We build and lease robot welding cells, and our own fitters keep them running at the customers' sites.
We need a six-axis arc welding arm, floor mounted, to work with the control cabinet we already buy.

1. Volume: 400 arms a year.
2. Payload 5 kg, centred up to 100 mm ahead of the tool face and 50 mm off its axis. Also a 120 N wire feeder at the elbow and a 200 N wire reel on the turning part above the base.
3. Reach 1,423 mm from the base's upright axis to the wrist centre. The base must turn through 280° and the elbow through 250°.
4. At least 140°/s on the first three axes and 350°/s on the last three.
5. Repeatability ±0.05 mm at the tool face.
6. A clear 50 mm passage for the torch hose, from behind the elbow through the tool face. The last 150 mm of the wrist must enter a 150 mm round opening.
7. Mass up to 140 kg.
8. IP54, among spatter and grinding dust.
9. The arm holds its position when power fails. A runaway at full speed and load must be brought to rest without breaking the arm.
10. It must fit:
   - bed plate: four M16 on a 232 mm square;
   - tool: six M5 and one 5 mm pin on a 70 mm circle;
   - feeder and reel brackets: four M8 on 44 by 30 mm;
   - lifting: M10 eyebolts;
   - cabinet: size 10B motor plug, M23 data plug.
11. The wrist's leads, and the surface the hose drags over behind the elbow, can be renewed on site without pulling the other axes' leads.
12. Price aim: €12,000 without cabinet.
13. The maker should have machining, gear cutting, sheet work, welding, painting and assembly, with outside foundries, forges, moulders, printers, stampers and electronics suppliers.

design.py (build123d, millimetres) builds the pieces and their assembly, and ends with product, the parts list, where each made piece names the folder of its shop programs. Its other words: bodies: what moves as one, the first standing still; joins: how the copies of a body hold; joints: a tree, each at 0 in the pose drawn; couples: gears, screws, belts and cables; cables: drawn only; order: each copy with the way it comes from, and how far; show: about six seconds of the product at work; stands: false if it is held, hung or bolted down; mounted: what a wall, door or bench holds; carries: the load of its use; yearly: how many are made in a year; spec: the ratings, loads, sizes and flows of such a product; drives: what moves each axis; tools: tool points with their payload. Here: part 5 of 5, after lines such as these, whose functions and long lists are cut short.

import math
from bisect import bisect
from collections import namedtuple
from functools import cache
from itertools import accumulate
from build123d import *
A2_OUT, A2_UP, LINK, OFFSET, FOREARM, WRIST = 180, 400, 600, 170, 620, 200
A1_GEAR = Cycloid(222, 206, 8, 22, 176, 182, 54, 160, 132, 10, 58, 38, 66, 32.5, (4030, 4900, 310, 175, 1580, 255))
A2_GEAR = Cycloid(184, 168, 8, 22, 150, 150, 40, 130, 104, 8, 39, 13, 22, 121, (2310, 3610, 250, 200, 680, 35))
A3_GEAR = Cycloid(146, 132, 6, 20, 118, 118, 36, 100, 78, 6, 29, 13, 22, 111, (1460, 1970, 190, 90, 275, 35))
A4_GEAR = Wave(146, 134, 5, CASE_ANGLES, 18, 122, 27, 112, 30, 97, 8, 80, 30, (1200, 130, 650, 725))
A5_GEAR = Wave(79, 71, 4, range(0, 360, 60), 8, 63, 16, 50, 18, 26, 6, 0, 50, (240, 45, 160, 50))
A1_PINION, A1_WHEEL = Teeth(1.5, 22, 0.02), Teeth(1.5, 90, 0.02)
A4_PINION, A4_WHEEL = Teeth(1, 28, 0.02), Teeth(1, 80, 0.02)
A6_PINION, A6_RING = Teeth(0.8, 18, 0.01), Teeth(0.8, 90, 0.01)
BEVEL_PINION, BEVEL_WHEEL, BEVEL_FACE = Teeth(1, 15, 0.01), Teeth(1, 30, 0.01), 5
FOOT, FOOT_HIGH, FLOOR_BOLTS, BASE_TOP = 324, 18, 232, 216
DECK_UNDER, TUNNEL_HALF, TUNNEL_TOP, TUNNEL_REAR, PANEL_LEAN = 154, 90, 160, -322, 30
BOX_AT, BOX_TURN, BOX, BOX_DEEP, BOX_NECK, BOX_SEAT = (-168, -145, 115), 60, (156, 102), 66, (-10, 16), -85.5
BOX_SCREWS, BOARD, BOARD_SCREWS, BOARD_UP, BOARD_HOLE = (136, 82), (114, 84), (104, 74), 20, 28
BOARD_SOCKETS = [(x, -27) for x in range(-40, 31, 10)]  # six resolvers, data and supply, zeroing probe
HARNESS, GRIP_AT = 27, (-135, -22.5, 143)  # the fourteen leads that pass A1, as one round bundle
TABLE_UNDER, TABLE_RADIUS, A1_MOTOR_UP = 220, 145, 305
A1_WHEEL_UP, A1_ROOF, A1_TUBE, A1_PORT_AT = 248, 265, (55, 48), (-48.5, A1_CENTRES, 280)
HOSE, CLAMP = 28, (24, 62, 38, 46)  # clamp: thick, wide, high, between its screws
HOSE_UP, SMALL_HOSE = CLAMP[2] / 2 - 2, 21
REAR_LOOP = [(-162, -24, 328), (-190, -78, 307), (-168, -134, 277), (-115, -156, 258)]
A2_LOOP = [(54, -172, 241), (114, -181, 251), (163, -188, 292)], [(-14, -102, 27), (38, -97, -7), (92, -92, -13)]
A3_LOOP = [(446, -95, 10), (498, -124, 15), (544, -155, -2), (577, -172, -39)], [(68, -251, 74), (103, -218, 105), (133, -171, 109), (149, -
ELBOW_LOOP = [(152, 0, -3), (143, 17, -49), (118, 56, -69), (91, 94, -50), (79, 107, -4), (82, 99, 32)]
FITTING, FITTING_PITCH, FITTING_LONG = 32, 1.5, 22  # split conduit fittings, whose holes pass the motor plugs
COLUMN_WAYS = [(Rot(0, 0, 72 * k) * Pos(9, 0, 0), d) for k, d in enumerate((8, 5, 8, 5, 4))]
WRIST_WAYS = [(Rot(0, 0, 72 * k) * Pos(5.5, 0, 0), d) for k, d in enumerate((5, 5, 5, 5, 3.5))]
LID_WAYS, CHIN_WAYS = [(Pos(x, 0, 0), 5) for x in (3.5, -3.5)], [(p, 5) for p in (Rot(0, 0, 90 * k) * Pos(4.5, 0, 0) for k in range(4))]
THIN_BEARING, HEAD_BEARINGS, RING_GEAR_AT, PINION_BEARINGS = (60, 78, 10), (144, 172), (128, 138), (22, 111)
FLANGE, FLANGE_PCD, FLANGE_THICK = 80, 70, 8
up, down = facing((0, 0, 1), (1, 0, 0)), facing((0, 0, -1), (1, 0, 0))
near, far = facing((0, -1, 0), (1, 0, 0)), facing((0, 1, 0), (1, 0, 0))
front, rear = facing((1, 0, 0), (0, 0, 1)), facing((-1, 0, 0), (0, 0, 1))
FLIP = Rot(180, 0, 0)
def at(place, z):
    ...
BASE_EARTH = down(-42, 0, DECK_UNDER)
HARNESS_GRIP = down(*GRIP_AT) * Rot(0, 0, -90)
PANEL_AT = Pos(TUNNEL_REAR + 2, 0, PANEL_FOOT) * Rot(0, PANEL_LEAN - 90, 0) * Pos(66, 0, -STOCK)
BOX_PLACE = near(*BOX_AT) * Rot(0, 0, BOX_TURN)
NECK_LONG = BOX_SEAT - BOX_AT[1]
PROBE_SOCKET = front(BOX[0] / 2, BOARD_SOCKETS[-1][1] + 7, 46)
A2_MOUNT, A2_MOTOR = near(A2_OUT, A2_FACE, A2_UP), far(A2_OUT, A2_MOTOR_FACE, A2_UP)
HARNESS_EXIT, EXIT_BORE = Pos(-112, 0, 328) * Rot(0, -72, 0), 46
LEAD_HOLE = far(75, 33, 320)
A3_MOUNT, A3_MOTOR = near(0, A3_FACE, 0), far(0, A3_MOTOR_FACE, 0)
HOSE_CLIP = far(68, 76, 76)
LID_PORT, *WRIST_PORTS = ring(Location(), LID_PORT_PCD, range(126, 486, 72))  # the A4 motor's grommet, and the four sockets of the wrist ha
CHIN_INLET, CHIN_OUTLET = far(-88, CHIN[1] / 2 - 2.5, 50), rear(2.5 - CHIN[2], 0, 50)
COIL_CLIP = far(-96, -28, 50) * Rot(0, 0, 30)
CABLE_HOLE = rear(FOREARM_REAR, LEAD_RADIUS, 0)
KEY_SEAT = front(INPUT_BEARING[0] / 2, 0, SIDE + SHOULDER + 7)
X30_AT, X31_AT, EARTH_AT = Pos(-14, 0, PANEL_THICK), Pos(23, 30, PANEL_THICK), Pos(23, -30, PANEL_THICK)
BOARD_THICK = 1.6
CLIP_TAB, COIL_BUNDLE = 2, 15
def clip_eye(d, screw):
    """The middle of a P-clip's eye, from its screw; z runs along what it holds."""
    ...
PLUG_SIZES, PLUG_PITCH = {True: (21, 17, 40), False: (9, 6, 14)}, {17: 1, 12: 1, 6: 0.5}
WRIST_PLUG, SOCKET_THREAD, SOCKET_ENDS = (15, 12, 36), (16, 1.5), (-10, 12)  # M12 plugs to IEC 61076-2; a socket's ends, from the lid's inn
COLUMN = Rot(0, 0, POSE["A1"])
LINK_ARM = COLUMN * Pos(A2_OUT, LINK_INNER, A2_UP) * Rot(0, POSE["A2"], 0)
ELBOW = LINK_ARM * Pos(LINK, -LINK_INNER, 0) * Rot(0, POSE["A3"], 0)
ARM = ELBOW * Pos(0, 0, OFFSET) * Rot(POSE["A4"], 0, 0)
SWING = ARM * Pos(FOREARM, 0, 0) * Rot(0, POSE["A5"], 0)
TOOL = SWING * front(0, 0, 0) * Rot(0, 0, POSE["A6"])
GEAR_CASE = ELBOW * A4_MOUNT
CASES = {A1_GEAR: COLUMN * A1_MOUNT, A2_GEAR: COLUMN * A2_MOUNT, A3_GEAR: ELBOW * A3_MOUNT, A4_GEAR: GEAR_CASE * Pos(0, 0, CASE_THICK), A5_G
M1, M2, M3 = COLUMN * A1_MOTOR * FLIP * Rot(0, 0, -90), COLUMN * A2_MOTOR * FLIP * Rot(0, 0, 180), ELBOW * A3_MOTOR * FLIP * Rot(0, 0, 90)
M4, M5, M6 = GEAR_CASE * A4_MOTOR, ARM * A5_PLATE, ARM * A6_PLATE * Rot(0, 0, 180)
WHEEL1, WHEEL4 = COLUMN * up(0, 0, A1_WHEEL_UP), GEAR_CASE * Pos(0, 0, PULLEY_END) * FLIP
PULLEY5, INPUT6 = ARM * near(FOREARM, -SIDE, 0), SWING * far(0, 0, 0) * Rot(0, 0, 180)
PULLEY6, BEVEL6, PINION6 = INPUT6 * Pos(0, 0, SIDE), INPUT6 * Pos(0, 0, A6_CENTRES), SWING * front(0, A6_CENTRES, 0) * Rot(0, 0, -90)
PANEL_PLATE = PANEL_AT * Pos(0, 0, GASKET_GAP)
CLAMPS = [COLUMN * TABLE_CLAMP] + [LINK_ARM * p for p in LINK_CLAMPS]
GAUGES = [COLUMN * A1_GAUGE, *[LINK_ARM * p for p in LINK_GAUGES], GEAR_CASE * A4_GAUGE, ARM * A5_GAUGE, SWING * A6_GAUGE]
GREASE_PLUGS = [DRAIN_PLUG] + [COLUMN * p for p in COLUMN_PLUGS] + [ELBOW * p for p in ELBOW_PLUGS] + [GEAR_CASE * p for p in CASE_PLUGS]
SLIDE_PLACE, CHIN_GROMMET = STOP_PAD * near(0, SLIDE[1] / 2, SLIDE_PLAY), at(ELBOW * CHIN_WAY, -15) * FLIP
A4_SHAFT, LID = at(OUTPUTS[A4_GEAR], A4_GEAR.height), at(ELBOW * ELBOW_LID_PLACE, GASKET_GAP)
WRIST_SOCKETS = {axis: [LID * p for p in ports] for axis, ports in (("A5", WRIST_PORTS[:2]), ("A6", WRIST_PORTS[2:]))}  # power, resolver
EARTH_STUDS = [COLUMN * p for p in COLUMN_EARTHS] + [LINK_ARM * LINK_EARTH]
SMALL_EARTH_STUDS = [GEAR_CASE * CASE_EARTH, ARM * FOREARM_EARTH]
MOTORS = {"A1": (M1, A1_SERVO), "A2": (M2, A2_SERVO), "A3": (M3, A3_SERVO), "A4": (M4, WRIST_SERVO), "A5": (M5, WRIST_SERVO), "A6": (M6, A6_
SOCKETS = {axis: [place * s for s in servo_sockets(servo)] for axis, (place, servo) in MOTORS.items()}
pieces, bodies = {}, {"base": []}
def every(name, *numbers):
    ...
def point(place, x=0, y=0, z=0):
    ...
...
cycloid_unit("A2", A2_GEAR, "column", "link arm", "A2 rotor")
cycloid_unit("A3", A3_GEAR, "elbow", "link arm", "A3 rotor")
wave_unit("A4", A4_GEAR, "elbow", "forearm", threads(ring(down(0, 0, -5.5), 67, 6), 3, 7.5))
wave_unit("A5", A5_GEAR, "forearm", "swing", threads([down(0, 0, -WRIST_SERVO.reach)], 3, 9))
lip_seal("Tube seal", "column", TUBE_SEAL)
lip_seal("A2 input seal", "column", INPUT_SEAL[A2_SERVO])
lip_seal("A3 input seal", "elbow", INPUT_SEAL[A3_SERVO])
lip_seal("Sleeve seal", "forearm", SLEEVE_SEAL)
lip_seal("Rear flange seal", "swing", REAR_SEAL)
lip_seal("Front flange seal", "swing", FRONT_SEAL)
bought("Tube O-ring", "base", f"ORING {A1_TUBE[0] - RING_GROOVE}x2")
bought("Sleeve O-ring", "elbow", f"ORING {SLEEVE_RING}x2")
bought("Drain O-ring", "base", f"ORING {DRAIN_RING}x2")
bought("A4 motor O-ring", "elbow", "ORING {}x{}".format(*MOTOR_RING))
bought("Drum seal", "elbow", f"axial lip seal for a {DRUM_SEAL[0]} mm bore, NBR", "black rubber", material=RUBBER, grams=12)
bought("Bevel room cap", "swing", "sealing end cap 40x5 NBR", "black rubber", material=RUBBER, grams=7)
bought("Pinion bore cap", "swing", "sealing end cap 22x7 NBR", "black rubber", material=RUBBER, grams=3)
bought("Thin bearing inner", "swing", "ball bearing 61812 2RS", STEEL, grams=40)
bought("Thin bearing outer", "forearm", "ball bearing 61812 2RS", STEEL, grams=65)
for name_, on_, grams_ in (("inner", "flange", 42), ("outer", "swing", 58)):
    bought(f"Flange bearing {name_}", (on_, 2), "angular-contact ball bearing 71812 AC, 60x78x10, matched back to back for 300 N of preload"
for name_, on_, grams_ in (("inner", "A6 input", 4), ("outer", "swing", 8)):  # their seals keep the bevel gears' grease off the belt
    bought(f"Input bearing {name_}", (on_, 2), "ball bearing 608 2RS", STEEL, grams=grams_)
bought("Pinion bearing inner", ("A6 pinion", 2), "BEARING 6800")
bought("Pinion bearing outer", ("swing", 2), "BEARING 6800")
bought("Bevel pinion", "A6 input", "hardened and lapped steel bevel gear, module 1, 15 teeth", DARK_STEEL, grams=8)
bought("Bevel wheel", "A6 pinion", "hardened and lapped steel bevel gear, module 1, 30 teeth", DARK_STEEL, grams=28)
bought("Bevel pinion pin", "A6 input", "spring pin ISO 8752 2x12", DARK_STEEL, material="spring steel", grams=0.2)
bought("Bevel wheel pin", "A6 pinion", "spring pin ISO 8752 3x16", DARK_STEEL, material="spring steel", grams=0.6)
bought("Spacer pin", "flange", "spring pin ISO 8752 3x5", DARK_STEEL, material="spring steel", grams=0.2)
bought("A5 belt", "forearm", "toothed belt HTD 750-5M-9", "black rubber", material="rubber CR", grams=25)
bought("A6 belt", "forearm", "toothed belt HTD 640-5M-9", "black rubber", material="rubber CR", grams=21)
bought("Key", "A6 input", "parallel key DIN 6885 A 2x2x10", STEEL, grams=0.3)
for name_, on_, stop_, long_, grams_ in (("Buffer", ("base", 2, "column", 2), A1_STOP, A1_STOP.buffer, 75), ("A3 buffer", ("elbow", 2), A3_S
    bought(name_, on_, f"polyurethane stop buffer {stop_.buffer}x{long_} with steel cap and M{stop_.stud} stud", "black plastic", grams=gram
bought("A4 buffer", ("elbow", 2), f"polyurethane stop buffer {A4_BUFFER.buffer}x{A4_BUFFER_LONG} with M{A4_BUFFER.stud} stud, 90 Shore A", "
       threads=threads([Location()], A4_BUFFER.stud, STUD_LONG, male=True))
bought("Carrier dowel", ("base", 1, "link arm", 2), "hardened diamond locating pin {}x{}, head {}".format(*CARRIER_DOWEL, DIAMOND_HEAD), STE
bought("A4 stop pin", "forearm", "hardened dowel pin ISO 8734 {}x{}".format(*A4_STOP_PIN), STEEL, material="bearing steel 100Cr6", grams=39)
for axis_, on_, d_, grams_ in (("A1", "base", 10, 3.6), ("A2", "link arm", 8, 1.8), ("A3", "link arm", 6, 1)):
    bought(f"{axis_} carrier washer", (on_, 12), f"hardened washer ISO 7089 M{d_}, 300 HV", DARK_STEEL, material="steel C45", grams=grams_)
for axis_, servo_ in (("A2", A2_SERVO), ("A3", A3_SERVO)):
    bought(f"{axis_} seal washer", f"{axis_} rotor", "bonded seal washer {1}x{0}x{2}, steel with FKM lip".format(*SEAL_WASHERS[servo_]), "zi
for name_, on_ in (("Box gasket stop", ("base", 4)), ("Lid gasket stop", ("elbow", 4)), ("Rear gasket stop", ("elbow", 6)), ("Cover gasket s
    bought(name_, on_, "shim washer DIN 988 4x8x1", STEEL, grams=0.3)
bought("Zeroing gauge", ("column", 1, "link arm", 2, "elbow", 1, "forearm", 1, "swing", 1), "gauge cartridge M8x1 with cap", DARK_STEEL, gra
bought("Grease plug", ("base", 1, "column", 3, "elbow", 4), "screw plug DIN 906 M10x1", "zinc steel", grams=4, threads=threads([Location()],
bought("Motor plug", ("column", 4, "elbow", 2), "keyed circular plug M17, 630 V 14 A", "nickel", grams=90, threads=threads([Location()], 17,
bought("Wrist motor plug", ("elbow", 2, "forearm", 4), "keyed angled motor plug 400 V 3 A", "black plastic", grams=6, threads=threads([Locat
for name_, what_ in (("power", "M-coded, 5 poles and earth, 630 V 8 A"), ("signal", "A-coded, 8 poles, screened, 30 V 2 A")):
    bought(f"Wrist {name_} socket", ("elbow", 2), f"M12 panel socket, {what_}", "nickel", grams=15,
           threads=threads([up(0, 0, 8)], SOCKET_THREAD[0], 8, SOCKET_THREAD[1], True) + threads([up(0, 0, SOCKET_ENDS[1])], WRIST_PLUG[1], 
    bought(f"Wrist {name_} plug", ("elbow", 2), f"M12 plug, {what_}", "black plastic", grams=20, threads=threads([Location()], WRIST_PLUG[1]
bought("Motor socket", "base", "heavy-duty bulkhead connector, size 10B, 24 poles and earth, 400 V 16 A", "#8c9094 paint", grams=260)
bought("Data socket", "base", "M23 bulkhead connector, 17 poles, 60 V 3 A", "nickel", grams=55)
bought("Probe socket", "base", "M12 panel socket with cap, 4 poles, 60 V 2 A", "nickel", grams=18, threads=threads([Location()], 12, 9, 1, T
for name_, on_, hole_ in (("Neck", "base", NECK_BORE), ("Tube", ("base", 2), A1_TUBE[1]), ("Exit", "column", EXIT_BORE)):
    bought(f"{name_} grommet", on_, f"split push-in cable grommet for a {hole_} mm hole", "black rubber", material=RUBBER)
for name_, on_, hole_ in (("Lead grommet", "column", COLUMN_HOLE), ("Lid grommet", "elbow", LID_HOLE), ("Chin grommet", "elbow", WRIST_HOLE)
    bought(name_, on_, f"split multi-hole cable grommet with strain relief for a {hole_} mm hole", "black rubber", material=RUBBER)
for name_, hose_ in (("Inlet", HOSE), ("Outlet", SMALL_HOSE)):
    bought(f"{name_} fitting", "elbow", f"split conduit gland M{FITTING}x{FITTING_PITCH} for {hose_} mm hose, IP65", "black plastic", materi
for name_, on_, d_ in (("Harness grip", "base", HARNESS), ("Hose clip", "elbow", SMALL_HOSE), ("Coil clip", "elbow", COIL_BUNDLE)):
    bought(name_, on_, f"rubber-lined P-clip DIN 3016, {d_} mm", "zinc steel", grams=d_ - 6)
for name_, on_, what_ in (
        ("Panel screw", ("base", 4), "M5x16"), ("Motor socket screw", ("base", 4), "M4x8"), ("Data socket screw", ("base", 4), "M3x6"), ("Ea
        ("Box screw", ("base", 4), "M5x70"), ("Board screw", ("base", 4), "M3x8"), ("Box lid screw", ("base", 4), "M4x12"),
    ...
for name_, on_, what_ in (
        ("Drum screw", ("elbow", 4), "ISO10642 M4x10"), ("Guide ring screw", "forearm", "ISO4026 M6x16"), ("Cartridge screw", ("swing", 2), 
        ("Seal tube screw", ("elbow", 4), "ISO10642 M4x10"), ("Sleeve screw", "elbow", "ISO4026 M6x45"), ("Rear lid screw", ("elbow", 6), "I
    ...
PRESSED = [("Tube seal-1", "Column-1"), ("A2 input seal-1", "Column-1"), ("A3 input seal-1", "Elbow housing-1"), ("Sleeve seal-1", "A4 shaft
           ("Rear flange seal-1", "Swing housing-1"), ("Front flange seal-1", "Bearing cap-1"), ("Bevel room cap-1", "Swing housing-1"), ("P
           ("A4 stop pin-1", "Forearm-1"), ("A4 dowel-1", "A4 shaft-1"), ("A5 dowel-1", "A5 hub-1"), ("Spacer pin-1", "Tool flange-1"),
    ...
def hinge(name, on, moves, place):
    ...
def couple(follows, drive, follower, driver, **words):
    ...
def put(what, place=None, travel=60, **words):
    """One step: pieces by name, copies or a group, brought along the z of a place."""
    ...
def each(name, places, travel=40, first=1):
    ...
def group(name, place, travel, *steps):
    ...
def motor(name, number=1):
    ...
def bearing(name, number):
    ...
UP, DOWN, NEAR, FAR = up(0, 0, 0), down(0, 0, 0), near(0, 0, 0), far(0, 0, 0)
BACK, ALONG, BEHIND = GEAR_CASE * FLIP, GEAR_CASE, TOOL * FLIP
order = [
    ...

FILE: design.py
    *group("cartridge", BEHIND, 220,
           put("Pinion cartridge"), *group("pinion", TOOL, 120, put("A6 pinion shaft"), put(bearing("Pinion bearing", 2), BEHIND, 120), put("Pinion spacer", BEHIND, 120)),
           put(bearing("Pinion bearing", 1), BEHIND)),
    put("Pinion bore cap", BEHIND),
    put("Bevel wheel", path=[way(TOOL, z=-13.5), way(FAR, z=80)]), put("Bevel wheel pin", FAR),
    put(bearing("Thin bearing", 1), FAR),
    *group("trunnion", FAR, 60,
           put("Trunnion"), put(bearing("Input bearing", 2), NEAR), put(bearing("Input bearing", 1), NEAR),
           *group("A6 input", NEAR, 60, put("A6 input shaft"), put("Bevel pinion", NEAR), put("Bevel pinion pin", BEVEL6 * front(0, 0, 0))),
           put("Key", INPUT6 * KEY_SEAT)),
    put("Trunnion screw", FAR), put("Cartridge screw", SWING, 25), put("Bevel room cap", path=[way(NEAR, z=20), way(SWING, z=90)]),
    put("A6 pulley", FAR), put("End washer-3", FAR), put("End screw-5", FAR), put("A5 pulley", NEAR), put("End washer-2", NEAR), put("End screw-3", NEAR),
    *group("A5 motor", NEAR, 150, put(motor("Wrist", 2)), put("A5 motor plate", NEAR), put(every("Wrist motor screw", 1, 2, 3, 4), FAR, 130), put("Motor pulley-1", NEAR), put(every("Wrist motor plug", 3, 4), FAR)),
    *group("A6 motor", FAR, 150, put(motor("A6")), put("A6 motor plate", FAR), put(every("Wrist motor screw", 5, 6, 7, 8), NEAR, 130), put("Motor pulley-2", FAR), put(every("Wrist motor plug", 5, 6), NEAR)),
    *[step for side_, axis_, k_, four_, six_ in ((NEAR, "A5", 1, range(1, 5), range(1, 7)), (FAR, "A6", 2, range(5, 9), range(7, 13))) for step in (
        put(every("Plate washer", *four_), side_), put(every("Plate screw", *four_), side_), put(f"Cover gasket-{k_}", side_), put(every("Cover gasket stop", *six_), side_),
        put(f"{axis_} belt", side_), put(f"Belt flange-{k_}", side_), put(f"End screw-{2 * k_}", side_), put(f"{axis_} belt cover", side_), put(every("Cover screw", *six_), side_))],
    put("Lid gasket", FAR), put("Lid gasket stop", FAR), *group("elbow lid", FAR, 60, put("Elbow lid"), put(["Wrist power socket", "Wrist signal socket"], NEAR)), put("Elbow lid screw", FAR),
    put("Lid grommet", FAR), put(["Wrist power plug", "Wrist signal plug"], FAR), put("Hose clip", FAR), put("Hose clip screw", FAR), *each("Earth stud", EARTH_STUDS, 20),
    *each("Motor plug", SOCKETS["A1"] + SOCKETS["A2"] + SOCKETS["A3"], 20),
    put("Hose clamp", NEAR), put("Hose guard", NEAR), put("Clamp screw", NEAR),
    *each("Zeroing gauge", GAUGES[1:5], 25, 2), *each("Grease plug", GREASE_PLUGS, 20),
    put("Board box", NEAR), put("Box screw", NEAR, 150), put("Probe socket", BOX_PLACE * PROBE_SOCKET), put("Resolver board", NEAR), put("Board screw", NEAR), put("Box gasket", NEAR), put("Box gasket stop", NEAR), put("Box lid", NEAR), put("Box lid screw", NEAR),
    put("Panel gasket", PANEL_AT), put("Panel gasket stop", PANEL_AT),
    *group("panel", PANEL_AT, 60, put("Connector plate"), *[put(name_, PANEL_AT) for name_ in ("Motor socket", "Motor socket screw", "Data socket", "Data socket screw", "Earth screw")], put("Earth nut", PANEL_AT * FLIP)),
    put("Panel screw", PANEL_AT),
]

# ---------------------------------------------------------------- cables
def free(on, frame, spread, *points):
    """Stops of a cable on a body; spread is how far the leads of a bundle lie from its middle."""
    return [(on, (frame * Pos(p)).position, None, spread) for p in points]


def along(on, place, spread, *heights, sense=1):
    """Stops on the z axis of a place, heading along it."""
    return [(on, at(place, z).position, Vector(way(place)) * sense, spread) for z in heights]


def laid(stops, turn=None):
    """A cable's points and headings: down the middle of the stops, or beside it at an angle."""
    out, side, last = [], None, None
    for k, (on, p, heading, spread) in enumerate(stops):
        if heading is None:
            before, after = p - stops[k - 1][1], stops[k + 1][1] - p
            heading = (before / before.length ** 2 + after / after.length ** 2).normalized()
        if side is None:
            side = Plane((0, 0, 0), z_dir=heading).x_dir.rotate(Axis((0, 0, 0), heading), turn or 0)
        elif last.cross(heading).length > 1e-6:  # the bundle bends without twisting
            side = side.rotate(Axis((0, 0, 0), last.cross(heading)), last.get_angle(heading))
        last = heading
        out.append([on, [round(v, 1) for v in p + side * spread * (turn is not None)], [round(v, 3) for v in heading]])
    return out


def cable(d, *runs):
    return {"d": d, "finish": "black rubber", "through": [stop for run in runs for stop in run]}


def from_motor_socket(k):
    return laid(along("base", PANEL_PLATE * X30_AT * Pos(0, 10 * k - 25, 0), 0, -18, sense=-1) + free("base", Location(), 0, (-246, 8 * k - 12, 74), (-204, 6 * k - 9, 104)) + GRIP_MOUTH)[:-1]


def from_board(k, onward):
    neck = laid(along("base", BOX_PLACE * Pos(*BOX_NECK), 8, BOARD_TOP, -NECK_LONG - 14, sense=-1) + onward, NECK_TURNS[k])[:-1]
    start, end = (BOX_PLACE * Pos(*BOARD_SOCKETS[k], BOARD_TOP)).position, Vector(neck[0][1])
    arch = [("base", start, Vector(way(NEAR)), 0), ("base", (start + end) / 2 + Vector(way(NEAR)) * min((end - start).length / 2, 28), (end - start).normalized(), 0)]
    return laid(arch) + neck


def into_plug(on, axis, k):
    if axis in ("A1", "A2", "A3"):
        return along(on, SOCKETS[axis][k], 0, PLUG_SIZES[True][2], sense=-1)
    d, _, long = PLUG_SIZES[False]
    return along(on, SOCKETS[axis][k] * far(0, d, 0.6 * long), 0, 0, sense=-1)


BOARD_TOP, NECK_TURNS = BOARD_UP + BOARD_THICK + 8, (180, 130, 230, 80, 280, 25, 335)
GRIP_EYE, EARTH_TIP = HARNESS_GRIP * clip_eye(HARNESS, 6), along("base", PANEL_PLATE * EARTH_AT, 0, -12, sense=-1)
GRIP_MOUTH, TUBE_TOP = along("base", GRIP_EYE, 0, -10), along("column", COLUMN, 0, A1_ROOF + 14)
EARTH_TO_GRIP, JUMPER_TURN = laid(EARTH_TIP + free("base", Location(), 0, (-215, -20, 106)) + GRIP_MOUTH)[:-1], 180

# From the grip under the rear housing the bundle hangs free in a loop round the base, and rises on the A1 line through the cable tube.
# To the column's grommets that is 0.9 m, so the range of A1 twists it by less than the 180 degrees a metre that robot cable is rated for.
A1_LOOP = [(-84, 14, 112), (-42, 56, 80), (14, 84, 54), (70, 56, 38), (90, 0, 32), (62, -64, 30), (0, -90, 32), (-54, -64, 44), (-50, -18, 72), (-14, -2, 110)]
A1_RING = ["column", ("A1", 1), ("A3", 1), ("A4", 0), ("A4", 1), ("A5", 0), "elbow", ("A5", 1), ("A6", 0), ("A6", 1), ("A2", 1)]  # the thin leads, round the three thick ones
A1_LANES = {**{(axis, 0): (4.6, turn) for axis, turn in (("A1", 140), ("A3", 260), ("A2", 20))}, **{lead: (HARNESS / 2 - 2.5, 80 + 360 * k / len(A1_RING)) for k, lead in enumerate(A1_RING)}}  # radius, angle
HOSE_LANES = {("A3", 0): None, **{lead: 200 + 45 * k for k, lead in enumerate(A1_RING[2:-1])}}
HOSE_RUN = (along("column", COLUMN * HARNESS_EXIT, 8, -22) + free("column", COLUMN, 8, *REAR_LOOP) + along("column", CLAMPS[0] * front(0, 0, HOSE_UP), 8, 0) + free("column", COLUMN, 8, *A2_LOOP[0]) + free("link arm", LINK_ARM, 8, *A2_LOOP[1])
            + [stop for c in CLAMPS[1:] for stop in along("link arm", c * front(0, 0, HOSE_UP), 8, 0)] + free("link arm", LINK_ARM, 8, *A3_LOOP[0]) + free("elbow", ELBOW, 8, *A3_LOOP[1]) + along("elbow", GEAR_CASE * CHIN_INLET, 8, FITTING_LONG, 0, sense=-1))
CHIN_TURN = along("elbow", GEAR_CASE * CHIN_INLET, 7, -10, sense=-1) + free("elbow", ELBOW, 6.6, (150, -7, 75))
SMALL_HOSE_RUN = along("elbow", GEAR_CASE * CHIN_OUTLET, 6.6, -2, FITTING_LONG) + free("elbow", ELBOW, 6.6, *ELBOW_LOOP) + along("elbow", ELBOW * HOSE_CLIP * clip_eye(SMALL_HOSE, 6), 6.6, 8, -12, sense=-1)

# In the drum the wrist leads lie in a coil of 2.25 turns round the A4 shaft, from the clip in the chin to the grommet in the forearm.
# Over the range of A4 its radius goes from 44 to 66, so the innermost lead keeps eight diameters. It stays between the shaft's flange
# and the brim of the coil guide, away from the stop. Its stops: angle from below, radius.
COIL_FROM, COIL_PITCH, COIL_SPREAD = 170, 14, 4.3
COIL = [(45, 61), (90, 59), (135, 56), *[(a, 52) for a in range(180, 676, 45)], (720, 50), (748, 47)]
WRIST_COIL = along("elbow", GEAR_CASE * COIL_CLIP * clip_eye(COIL_BUNDLE, 4), COIL_SPREAD, 6, -4, sense=-1) + free("elbow", ELBOW, COIL_SPREAD, (166, 23, 106)) + [
    stop for a, radius in COIL for stop in free(*(("elbow", at(ELBOW, OFFSET)) if a < 400 else ("forearm", ARM)), COIL_SPREAD, Vector(COIL_FROM + COIL_PITCH * (a - COIL[0][0]) / 360, 0, -radius).rotate(Axis.X, a))]


def through_a1(lead):
    spread, turn = A1_LANES[lead]
    return laid(along("base", GRIP_EYE, spread, -8, 8) + free("base", Location(), spread, *A1_LOOP) + along("column", COLUMN, spread, DECK_UNDER + 4, A1_ROOF + 14), turn)


def to_column(k, *onward):
    """From the cable tube out through a way of the column's grommet."""
    inside = TUBE_TOP + free("column", COLUMN, 6, (18, -24, 328), (48, -26, 334)) + along("column", COLUMN * LEAD_HOLE * COLUMN_WAYS[k][0], 0, -9, 12)
    return laid(inside + [stop for run in onward for stop in run], COLUMN_TURN + 72 * k)[1:]


def to_wrist(k):
    return WRIST_COIL + free("forearm", ARM, COIL_SPREAD, (199, 38, -23)) + along("forearm", ARM * CABLE_HOLE * WRIST_WAYS[k][0], 0, 3, -14, sense=-1)


def motor_lead(axis, k):
    """A motor's power (0) or resolver (1) lead from the cable tube on; those of A5 and A6 end in their plugs on the elbow's lid."""
    y = (MOTORS[axis][0].inverse() * SOCKETS[axis][k]).position.Y
    if axis == "A1":
        return to_column(k, free("column", COLUMN, 0, (66 - y, 170, 335), (25 + y, 226, 385)), into_plug("column", axis, k))
    if axis == "A2":
        return to_column(2 + k, free("column", COLUMN, 0, (61, 114, 320 - y / 2), (38, 163, 378 - y)), into_plug("column", axis, k))
    if axis == "A3":
        end = into_plug("elbow", axis, k)
    elif axis == "A4":
        end = along("elbow", LID * LID_PORT * LID_WAYS[k][0], 0, 9, -4, sense=-1) + into_plug("elbow", axis, k)
    else:
        end = along("elbow", WRIST_SOCKETS[axis][k], 0, SOCKET_ENDS[1] + WRIST_PLUG[2], sense=-1)
    return laid(HOSE_RUN + CHIN_TURN + SMALL_HOSE_RUN + free("elbow", ELBOW, 0, *ELBOW_ENDS[axis][k]) + end, HOSE_LANES[axis, k])


def wrist_lead(axis, k):
    """A lead of the wrist harness: from its socket on the elbow's lid past the A4 motor, through the coil, to its motor."""
    lane, x = 2 * (axis == "A6") + k, (MOTORS[axis][0].inverse() * SOCKETS[axis][k]).position.X
    under = [(280, 34, -28), (312, -4 + x, -44), (355 - x, -38, -22)] * (axis == "A6")
    start = along("elbow", WRIST_SOCKETS[axis][k], 0, SOCKET_ENDS[0], sense=-1) + free("elbow", ELBOW, 0, PAST_A4_MOTOR[lane]) + along("elbow", CHIN_GROMMET * CHIN_WAYS[lane][0], 0, 3, -18, sense=-1)
    return laid(start) + laid(to_wrist(lane) + free("forearm", ARM, 0, *under) + into_plug("forearm", axis, k), 72 * lane)


def to_stud(on, place, screw, sense=-1):
    return along(on, place, 0, screw, sense=sense)


LEADS, COLUMN_TURN = {"A1": 8, "A2": 8, "A3": 8, "A4": 5, "A5": 5, "A6": 5}, 108  # the power leads' diameters
ELBOW_ENDS = {"A3": [[(71, 108, 136), (20, 129, 148)], [(86, 110, 115), (61, 122, 121)]], "A4": [[(71, 125, 117), (39, 143, 117)], [(73, 111, 112), (36, 129, 104)]],
              "A5": [[(64, 126, 134), (32, 148, 134)], [(84, 117, 148), (66, 148, 147)]], "A6": [[(102, 117, 135), (61, 147, 132)], [(99, 117, 121), (50, 146, 110)]]}
PAST_A4_MOTOR = [(35, 33, 102), (49, 33, 104), (50, 32, 92), (40, 36, 92)]

# Supply rails, all from the cabinet, which is left out; its two-channel stop circuit cuts the amplifiers and drops the brakes.
#   Motor socket X30: six amplifier outputs, 3 x 400 V, peak 8 A (A1), 12 A (A2), 6 A (A3), 2.5 A (A4, A5), 1.5 A (A6); brakes 24 V DC, 3 A in all; earth.
#   Data socket X31: 24 V DC, 0.3 A for the resolver board, fused at 0.5 A; it makes 12 V (excitation), 5 V and 3.3 V, and talks RS-422.
# Each motor: one power lead from X30 (three phases, earth, brake pair; 1 mm2 on A1 to A3, 0.5 mm2 in the wrist), and one shielded
#   lead from the board's J1 to J6 (four twisted pairs: excitation, sine, cosine, winding temperature). J7 goes to X31, J8 to the zeroing probe's socket.
# The four leads of A5 and A6 are parted at M12 connectors on the elbow's lid, so the wrist, or its coil of leads, comes off by itself.
# Earth: leads of their own, each on a stud: from the earth screw to the base, the column and the elbow's gear case; from the column to the
#   link arm, tied along the hose (6 mm2); from the gear case to the forearm (4 mm2). The swing housing holds nothing live.
# The harness is made up and tested with its plugs on: hoses, fittings and grommets are split, and each hole passes a plug.
# Ring lugs, ties and the boots that close the hoses' ends aren't drawn, and the leads are listed beside the two hoses that hold them
cables = [
    cable(HOSE, laid(HOSE_RUN)), cable(SMALL_HOSE, laid(SMALL_HOSE_RUN)),
    *[cable(d, from_motor_socket(k), through_a1((axis, 0)), motor_lead(axis, 0)) for k, (axis, d) in enumerate(LEADS.items())],
    *[cable(5, from_board(k, GRIP_MOUTH), through_a1((axis, 1)), motor_lead(axis, 1)) for k, axis in enumerate(LEADS)],
    *[cable(5, wrist_lead(axis, k)) for axis in WRIST_SOCKETS for k in (0, 1)],
    cable(5, from_board(6, free("base", Location(), 0, (-196, -22, 104), (-226, 20, 94)) + along("base", PANEL_PLATE * X31_AT, 0, -14, -13))),
    cable(4, laid(along("base", BOX_PLACE * Pos(*BOARD_SOCKETS[7], BOARD_TOP), 0, 0) + along("base", BOX_PLACE * PROBE_SOCKET, 0, -9))),
    cable(3, laid(EARTH_TIP + free("base", Location(), 0, (-205, -34, 90), (-75, -30, 116)) + along("base", BASE_EARTH, 0, 4, sense=-1))),  # earth of the base
    cable(4, EARTH_TO_GRIP, through_a1("column"), to_column(4, free("column", COLUMN, 0, (78, 88, 302)), to_stud("column", EARTH_STUDS[0], 5))),  # earth of the column
    cable(4, laid(to_stud("column", EARTH_STUDS[1], 5, 1) + free("column", COLUMN, 0, (40, -142, 278)) + free("column", COLUMN, HOSE / 2 + 2, *A2_LOOP[0][1:]) + free("link arm", LINK_ARM, HOSE / 2 + 2, *A2_LOOP[1])
                  + free("link arm", LINK_ARM, 0, (124, -98, 20)) + to_stud("link arm", EARTH_STUDS[2], 5), JUMPER_TURN)),  # earth of the link arm
    cable(4, EARTH_TO_GRIP, through_a1("elbow"), laid(HOSE_RUN + to_stud("elbow", SMALL_EARTH_STUDS[0], 4), HOSE_LANES["elbow"])),  # earth of the elbow
    cable(3.5, laid(along("elbow", SMALL_EARTH_STUDS[0] * near(0, 0, 2) * Rot(0, -55, 0), 0, 3.5) + free("elbow", ELBOW, 0, (126, 7, 77)) + WRIST_COIL[:1])[:-1],
          laid(to_wrist(4) + free("forearm", ARM, 0, (262, 37, -12)) + to_stud("forearm", SMALL_EARTH_STUDS[1], 4), 288))]  # earth of the forearm

product = {
    "name": "Six-axis hollow-wrist arc welding arm",
    "yearly": 400,
    "pieces": pieces,
    "bodies": bodies,
    "joins": [[a, b, "press"] for a, b in PRESSED] + [["Pinion spacer-1", "A6 pinion shaft-1", "glue"]],
    "joints": [
        hinge("A1", "base", "column", up(0, 0, TABLE_UNDER)), hinge("A2", "column", "link arm", COLUMN * A2_MOUNT * FLIP), hinge("A3", "link arm", "elbow", ELBOW * A3_MOUNT * FLIP),
        hinge("A4", "elbow", "forearm", CASES[A4_GEAR]), hinge("A5", "forearm", "swing", SWING * far(0, 0, 0)), hinge("A6", "swing", "flange", at(TOOL, HEAD_BEARINGS[1])),
        hinge("A1 input", "column", "A1 input", WHEEL1), hinge("A1 motor", "column", "A1 rotor", M1 * FLIP), hinge("A2 motor", "column", "A2 rotor", M2 * FLIP), hinge("A3 motor", "elbow", "A3 rotor", M3 * FLIP),
        hinge("A4 input", "elbow", "A4 input", CASES[A4_GEAR]), hinge("A4 motor", "elbow", "A4 rotor", M4),
        hinge("A5 input", "forearm", "A5 input", CASES[A5_GEAR]), hinge("A5 motor", "forearm", "A5 rotor", M5 * FLIP),
        hinge("A6 pinion", "swing", "A6 pinion", at(PINION6, PINION_BEARINGS[0])), hinge("A6 input", "swing", "A6 input", PULLEY6), hinge("A6 motor", "forearm", "A6 rotor", M6)],
    "couples": [
        couple("A1 input", "A1", "A1 input gear-1", "A1 crankshaft-1", ratio=-A1_GEAR.ratio, unit=True),
        couple("A1 motor", "A1 input", "A1 pinion-1", "A1 wheel-1", ratio=-A1_WHEEL.count / A1_PINION.count),
        couple("A2 motor", "A2", "A2 input gear-1", "A2 crankshaft-1", ratio=A2_GEAR.ratio, unit=True),
        couple("A3 motor", "A3", "A3 input gear-1", "A3 crankshaft-1", ratio=-A3_GEAR.ratio, unit=True),
        couple("A4 input", "A4", "A4 wave generator-1", "A4 flexspline-1", ratio=-A4_GEAR.ratio, unit=True),
        couple("A4 motor", "A4 input", "A4 pinion-1", "A4 wheel-1", ratio=-A4_WHEEL.count / A4_PINION.count),
        couple("A5 input", "A5", "A5 wave generator-1", "A5 flexspline-1", ratio=-A5_GEAR.ratio, unit=True),
        couple("A5 motor", "A5 input", "Motor pulley-1", "A5 pulley-1", belt="A5 belt-1"),
        couple("A6 pinion", "A6", "A6 pinion shaft-1", "Ring gear-1", ratio=-A6_RING.count / A6_PINION.count),
        couple("A6 input", "A6 pinion", "Bevel pinion-1", "Bevel wheel-1", ratio=-BEVEL_WHEEL.count / BEVEL_PINION.count),
        couple("A6 motor", "A6 input", "Motor pulley-2", "A6 pulley-1", belt="A6 belt-1")],  # the A6 pulley lies on the A5 line, so A5 turns this motor too, 3 : 1

    "drives": [  # rated: the motor's torque x the ratio x 0.8, or the reducer's rating if that is less
        {"joint": "A1", "by": ["A1 motor stator-1", "A1 motor rotor-1"], "rated": 370, "peak": 1100, "speed": 156, "brake": True},
        {"joint": "A2", "by": ["A2 motor stator-1", "A2 motor rotor-1"], "rated": 600, "peak": 1500, "speed": 156, "brake": True},
        {"joint": "A3", "by": ["A3 motor stator-1", "A3 motor rotor-1"], "rated": 220, "peak": 600, "speed": 227, "brake": True},
        {"joint": "A4", "by": ["Wrist motor stator-1", "Wrist motor rotor-1"], "rated": 36, "peak": 100, "speed": 390, "brake": True},
        {"joint": "A5", "by": ["Wrist motor stator-2", "Wrist motor rotor-2"], "rated": 24, "peak": 44, "speed": 390, "brake": True},
        {"joint": "A6", "by": ["A6 motor stator-1", "A6 motor rotor-1"], "rated": 7.5, "peak": 20, "speed": 858, "brake": True, "with": "A5"}],
    "tools": [{"on": "Tool flange-1", "at": point(TOOL, z=WRIST), "payload_kg": 5}],
    "cables": cables,
    "order": order,
    "show": [
        {"move": {"A1": 20, "A2": 65, "A3": -45, "A5": -20}, "seconds": 1.2},
        {"move": {"A1": 32, "A2": 102, "A3": -52, "A4": 30, "A5": -12, "A6": 60}, "seconds": 1},
        {"move": {"A1": 0, "A2": 92, "A3": -32, "A4": 0, "A5": -24, "A6": 0}, "seconds": 0.9, "steady": True},
        {"move": {"A1": -32, "A2": 102, "A3": -52, "A4": -30, "A5": -12, "A6": -60}, "seconds": 0.9, "steady": True},
        {"move": {"A1": -60, "A2": 70, "A3": -70, "A4": 150, "A5": -120, "A6": 300}, "seconds": 1.2},
        {"move": {"A1": 0, "A2": 0, "A3": 0, "A4": 0, "A5": 0, "A6": 0}, "seconds": 1.3}],
    "stands": False,
    "mounted": ["Base-1"],
    "carries": [{"on": ["Elbow housing-1"], "newtons": 120}, {"on": ["Column-1"], "newtons": 200}],  # wire feeder and wire reel, each on its pad
    "spec": {"grams": 126000, "ip": 54, "mates": [["Tool flange-1", f"PCD {FLANGE_PCD}"], ["Base-1", f"holes {FLOOR_BOLTS}"], ["Elbow housing-1", "M8"], ["Column-1", "M8"], ["Column-1", "M10"]]},
}
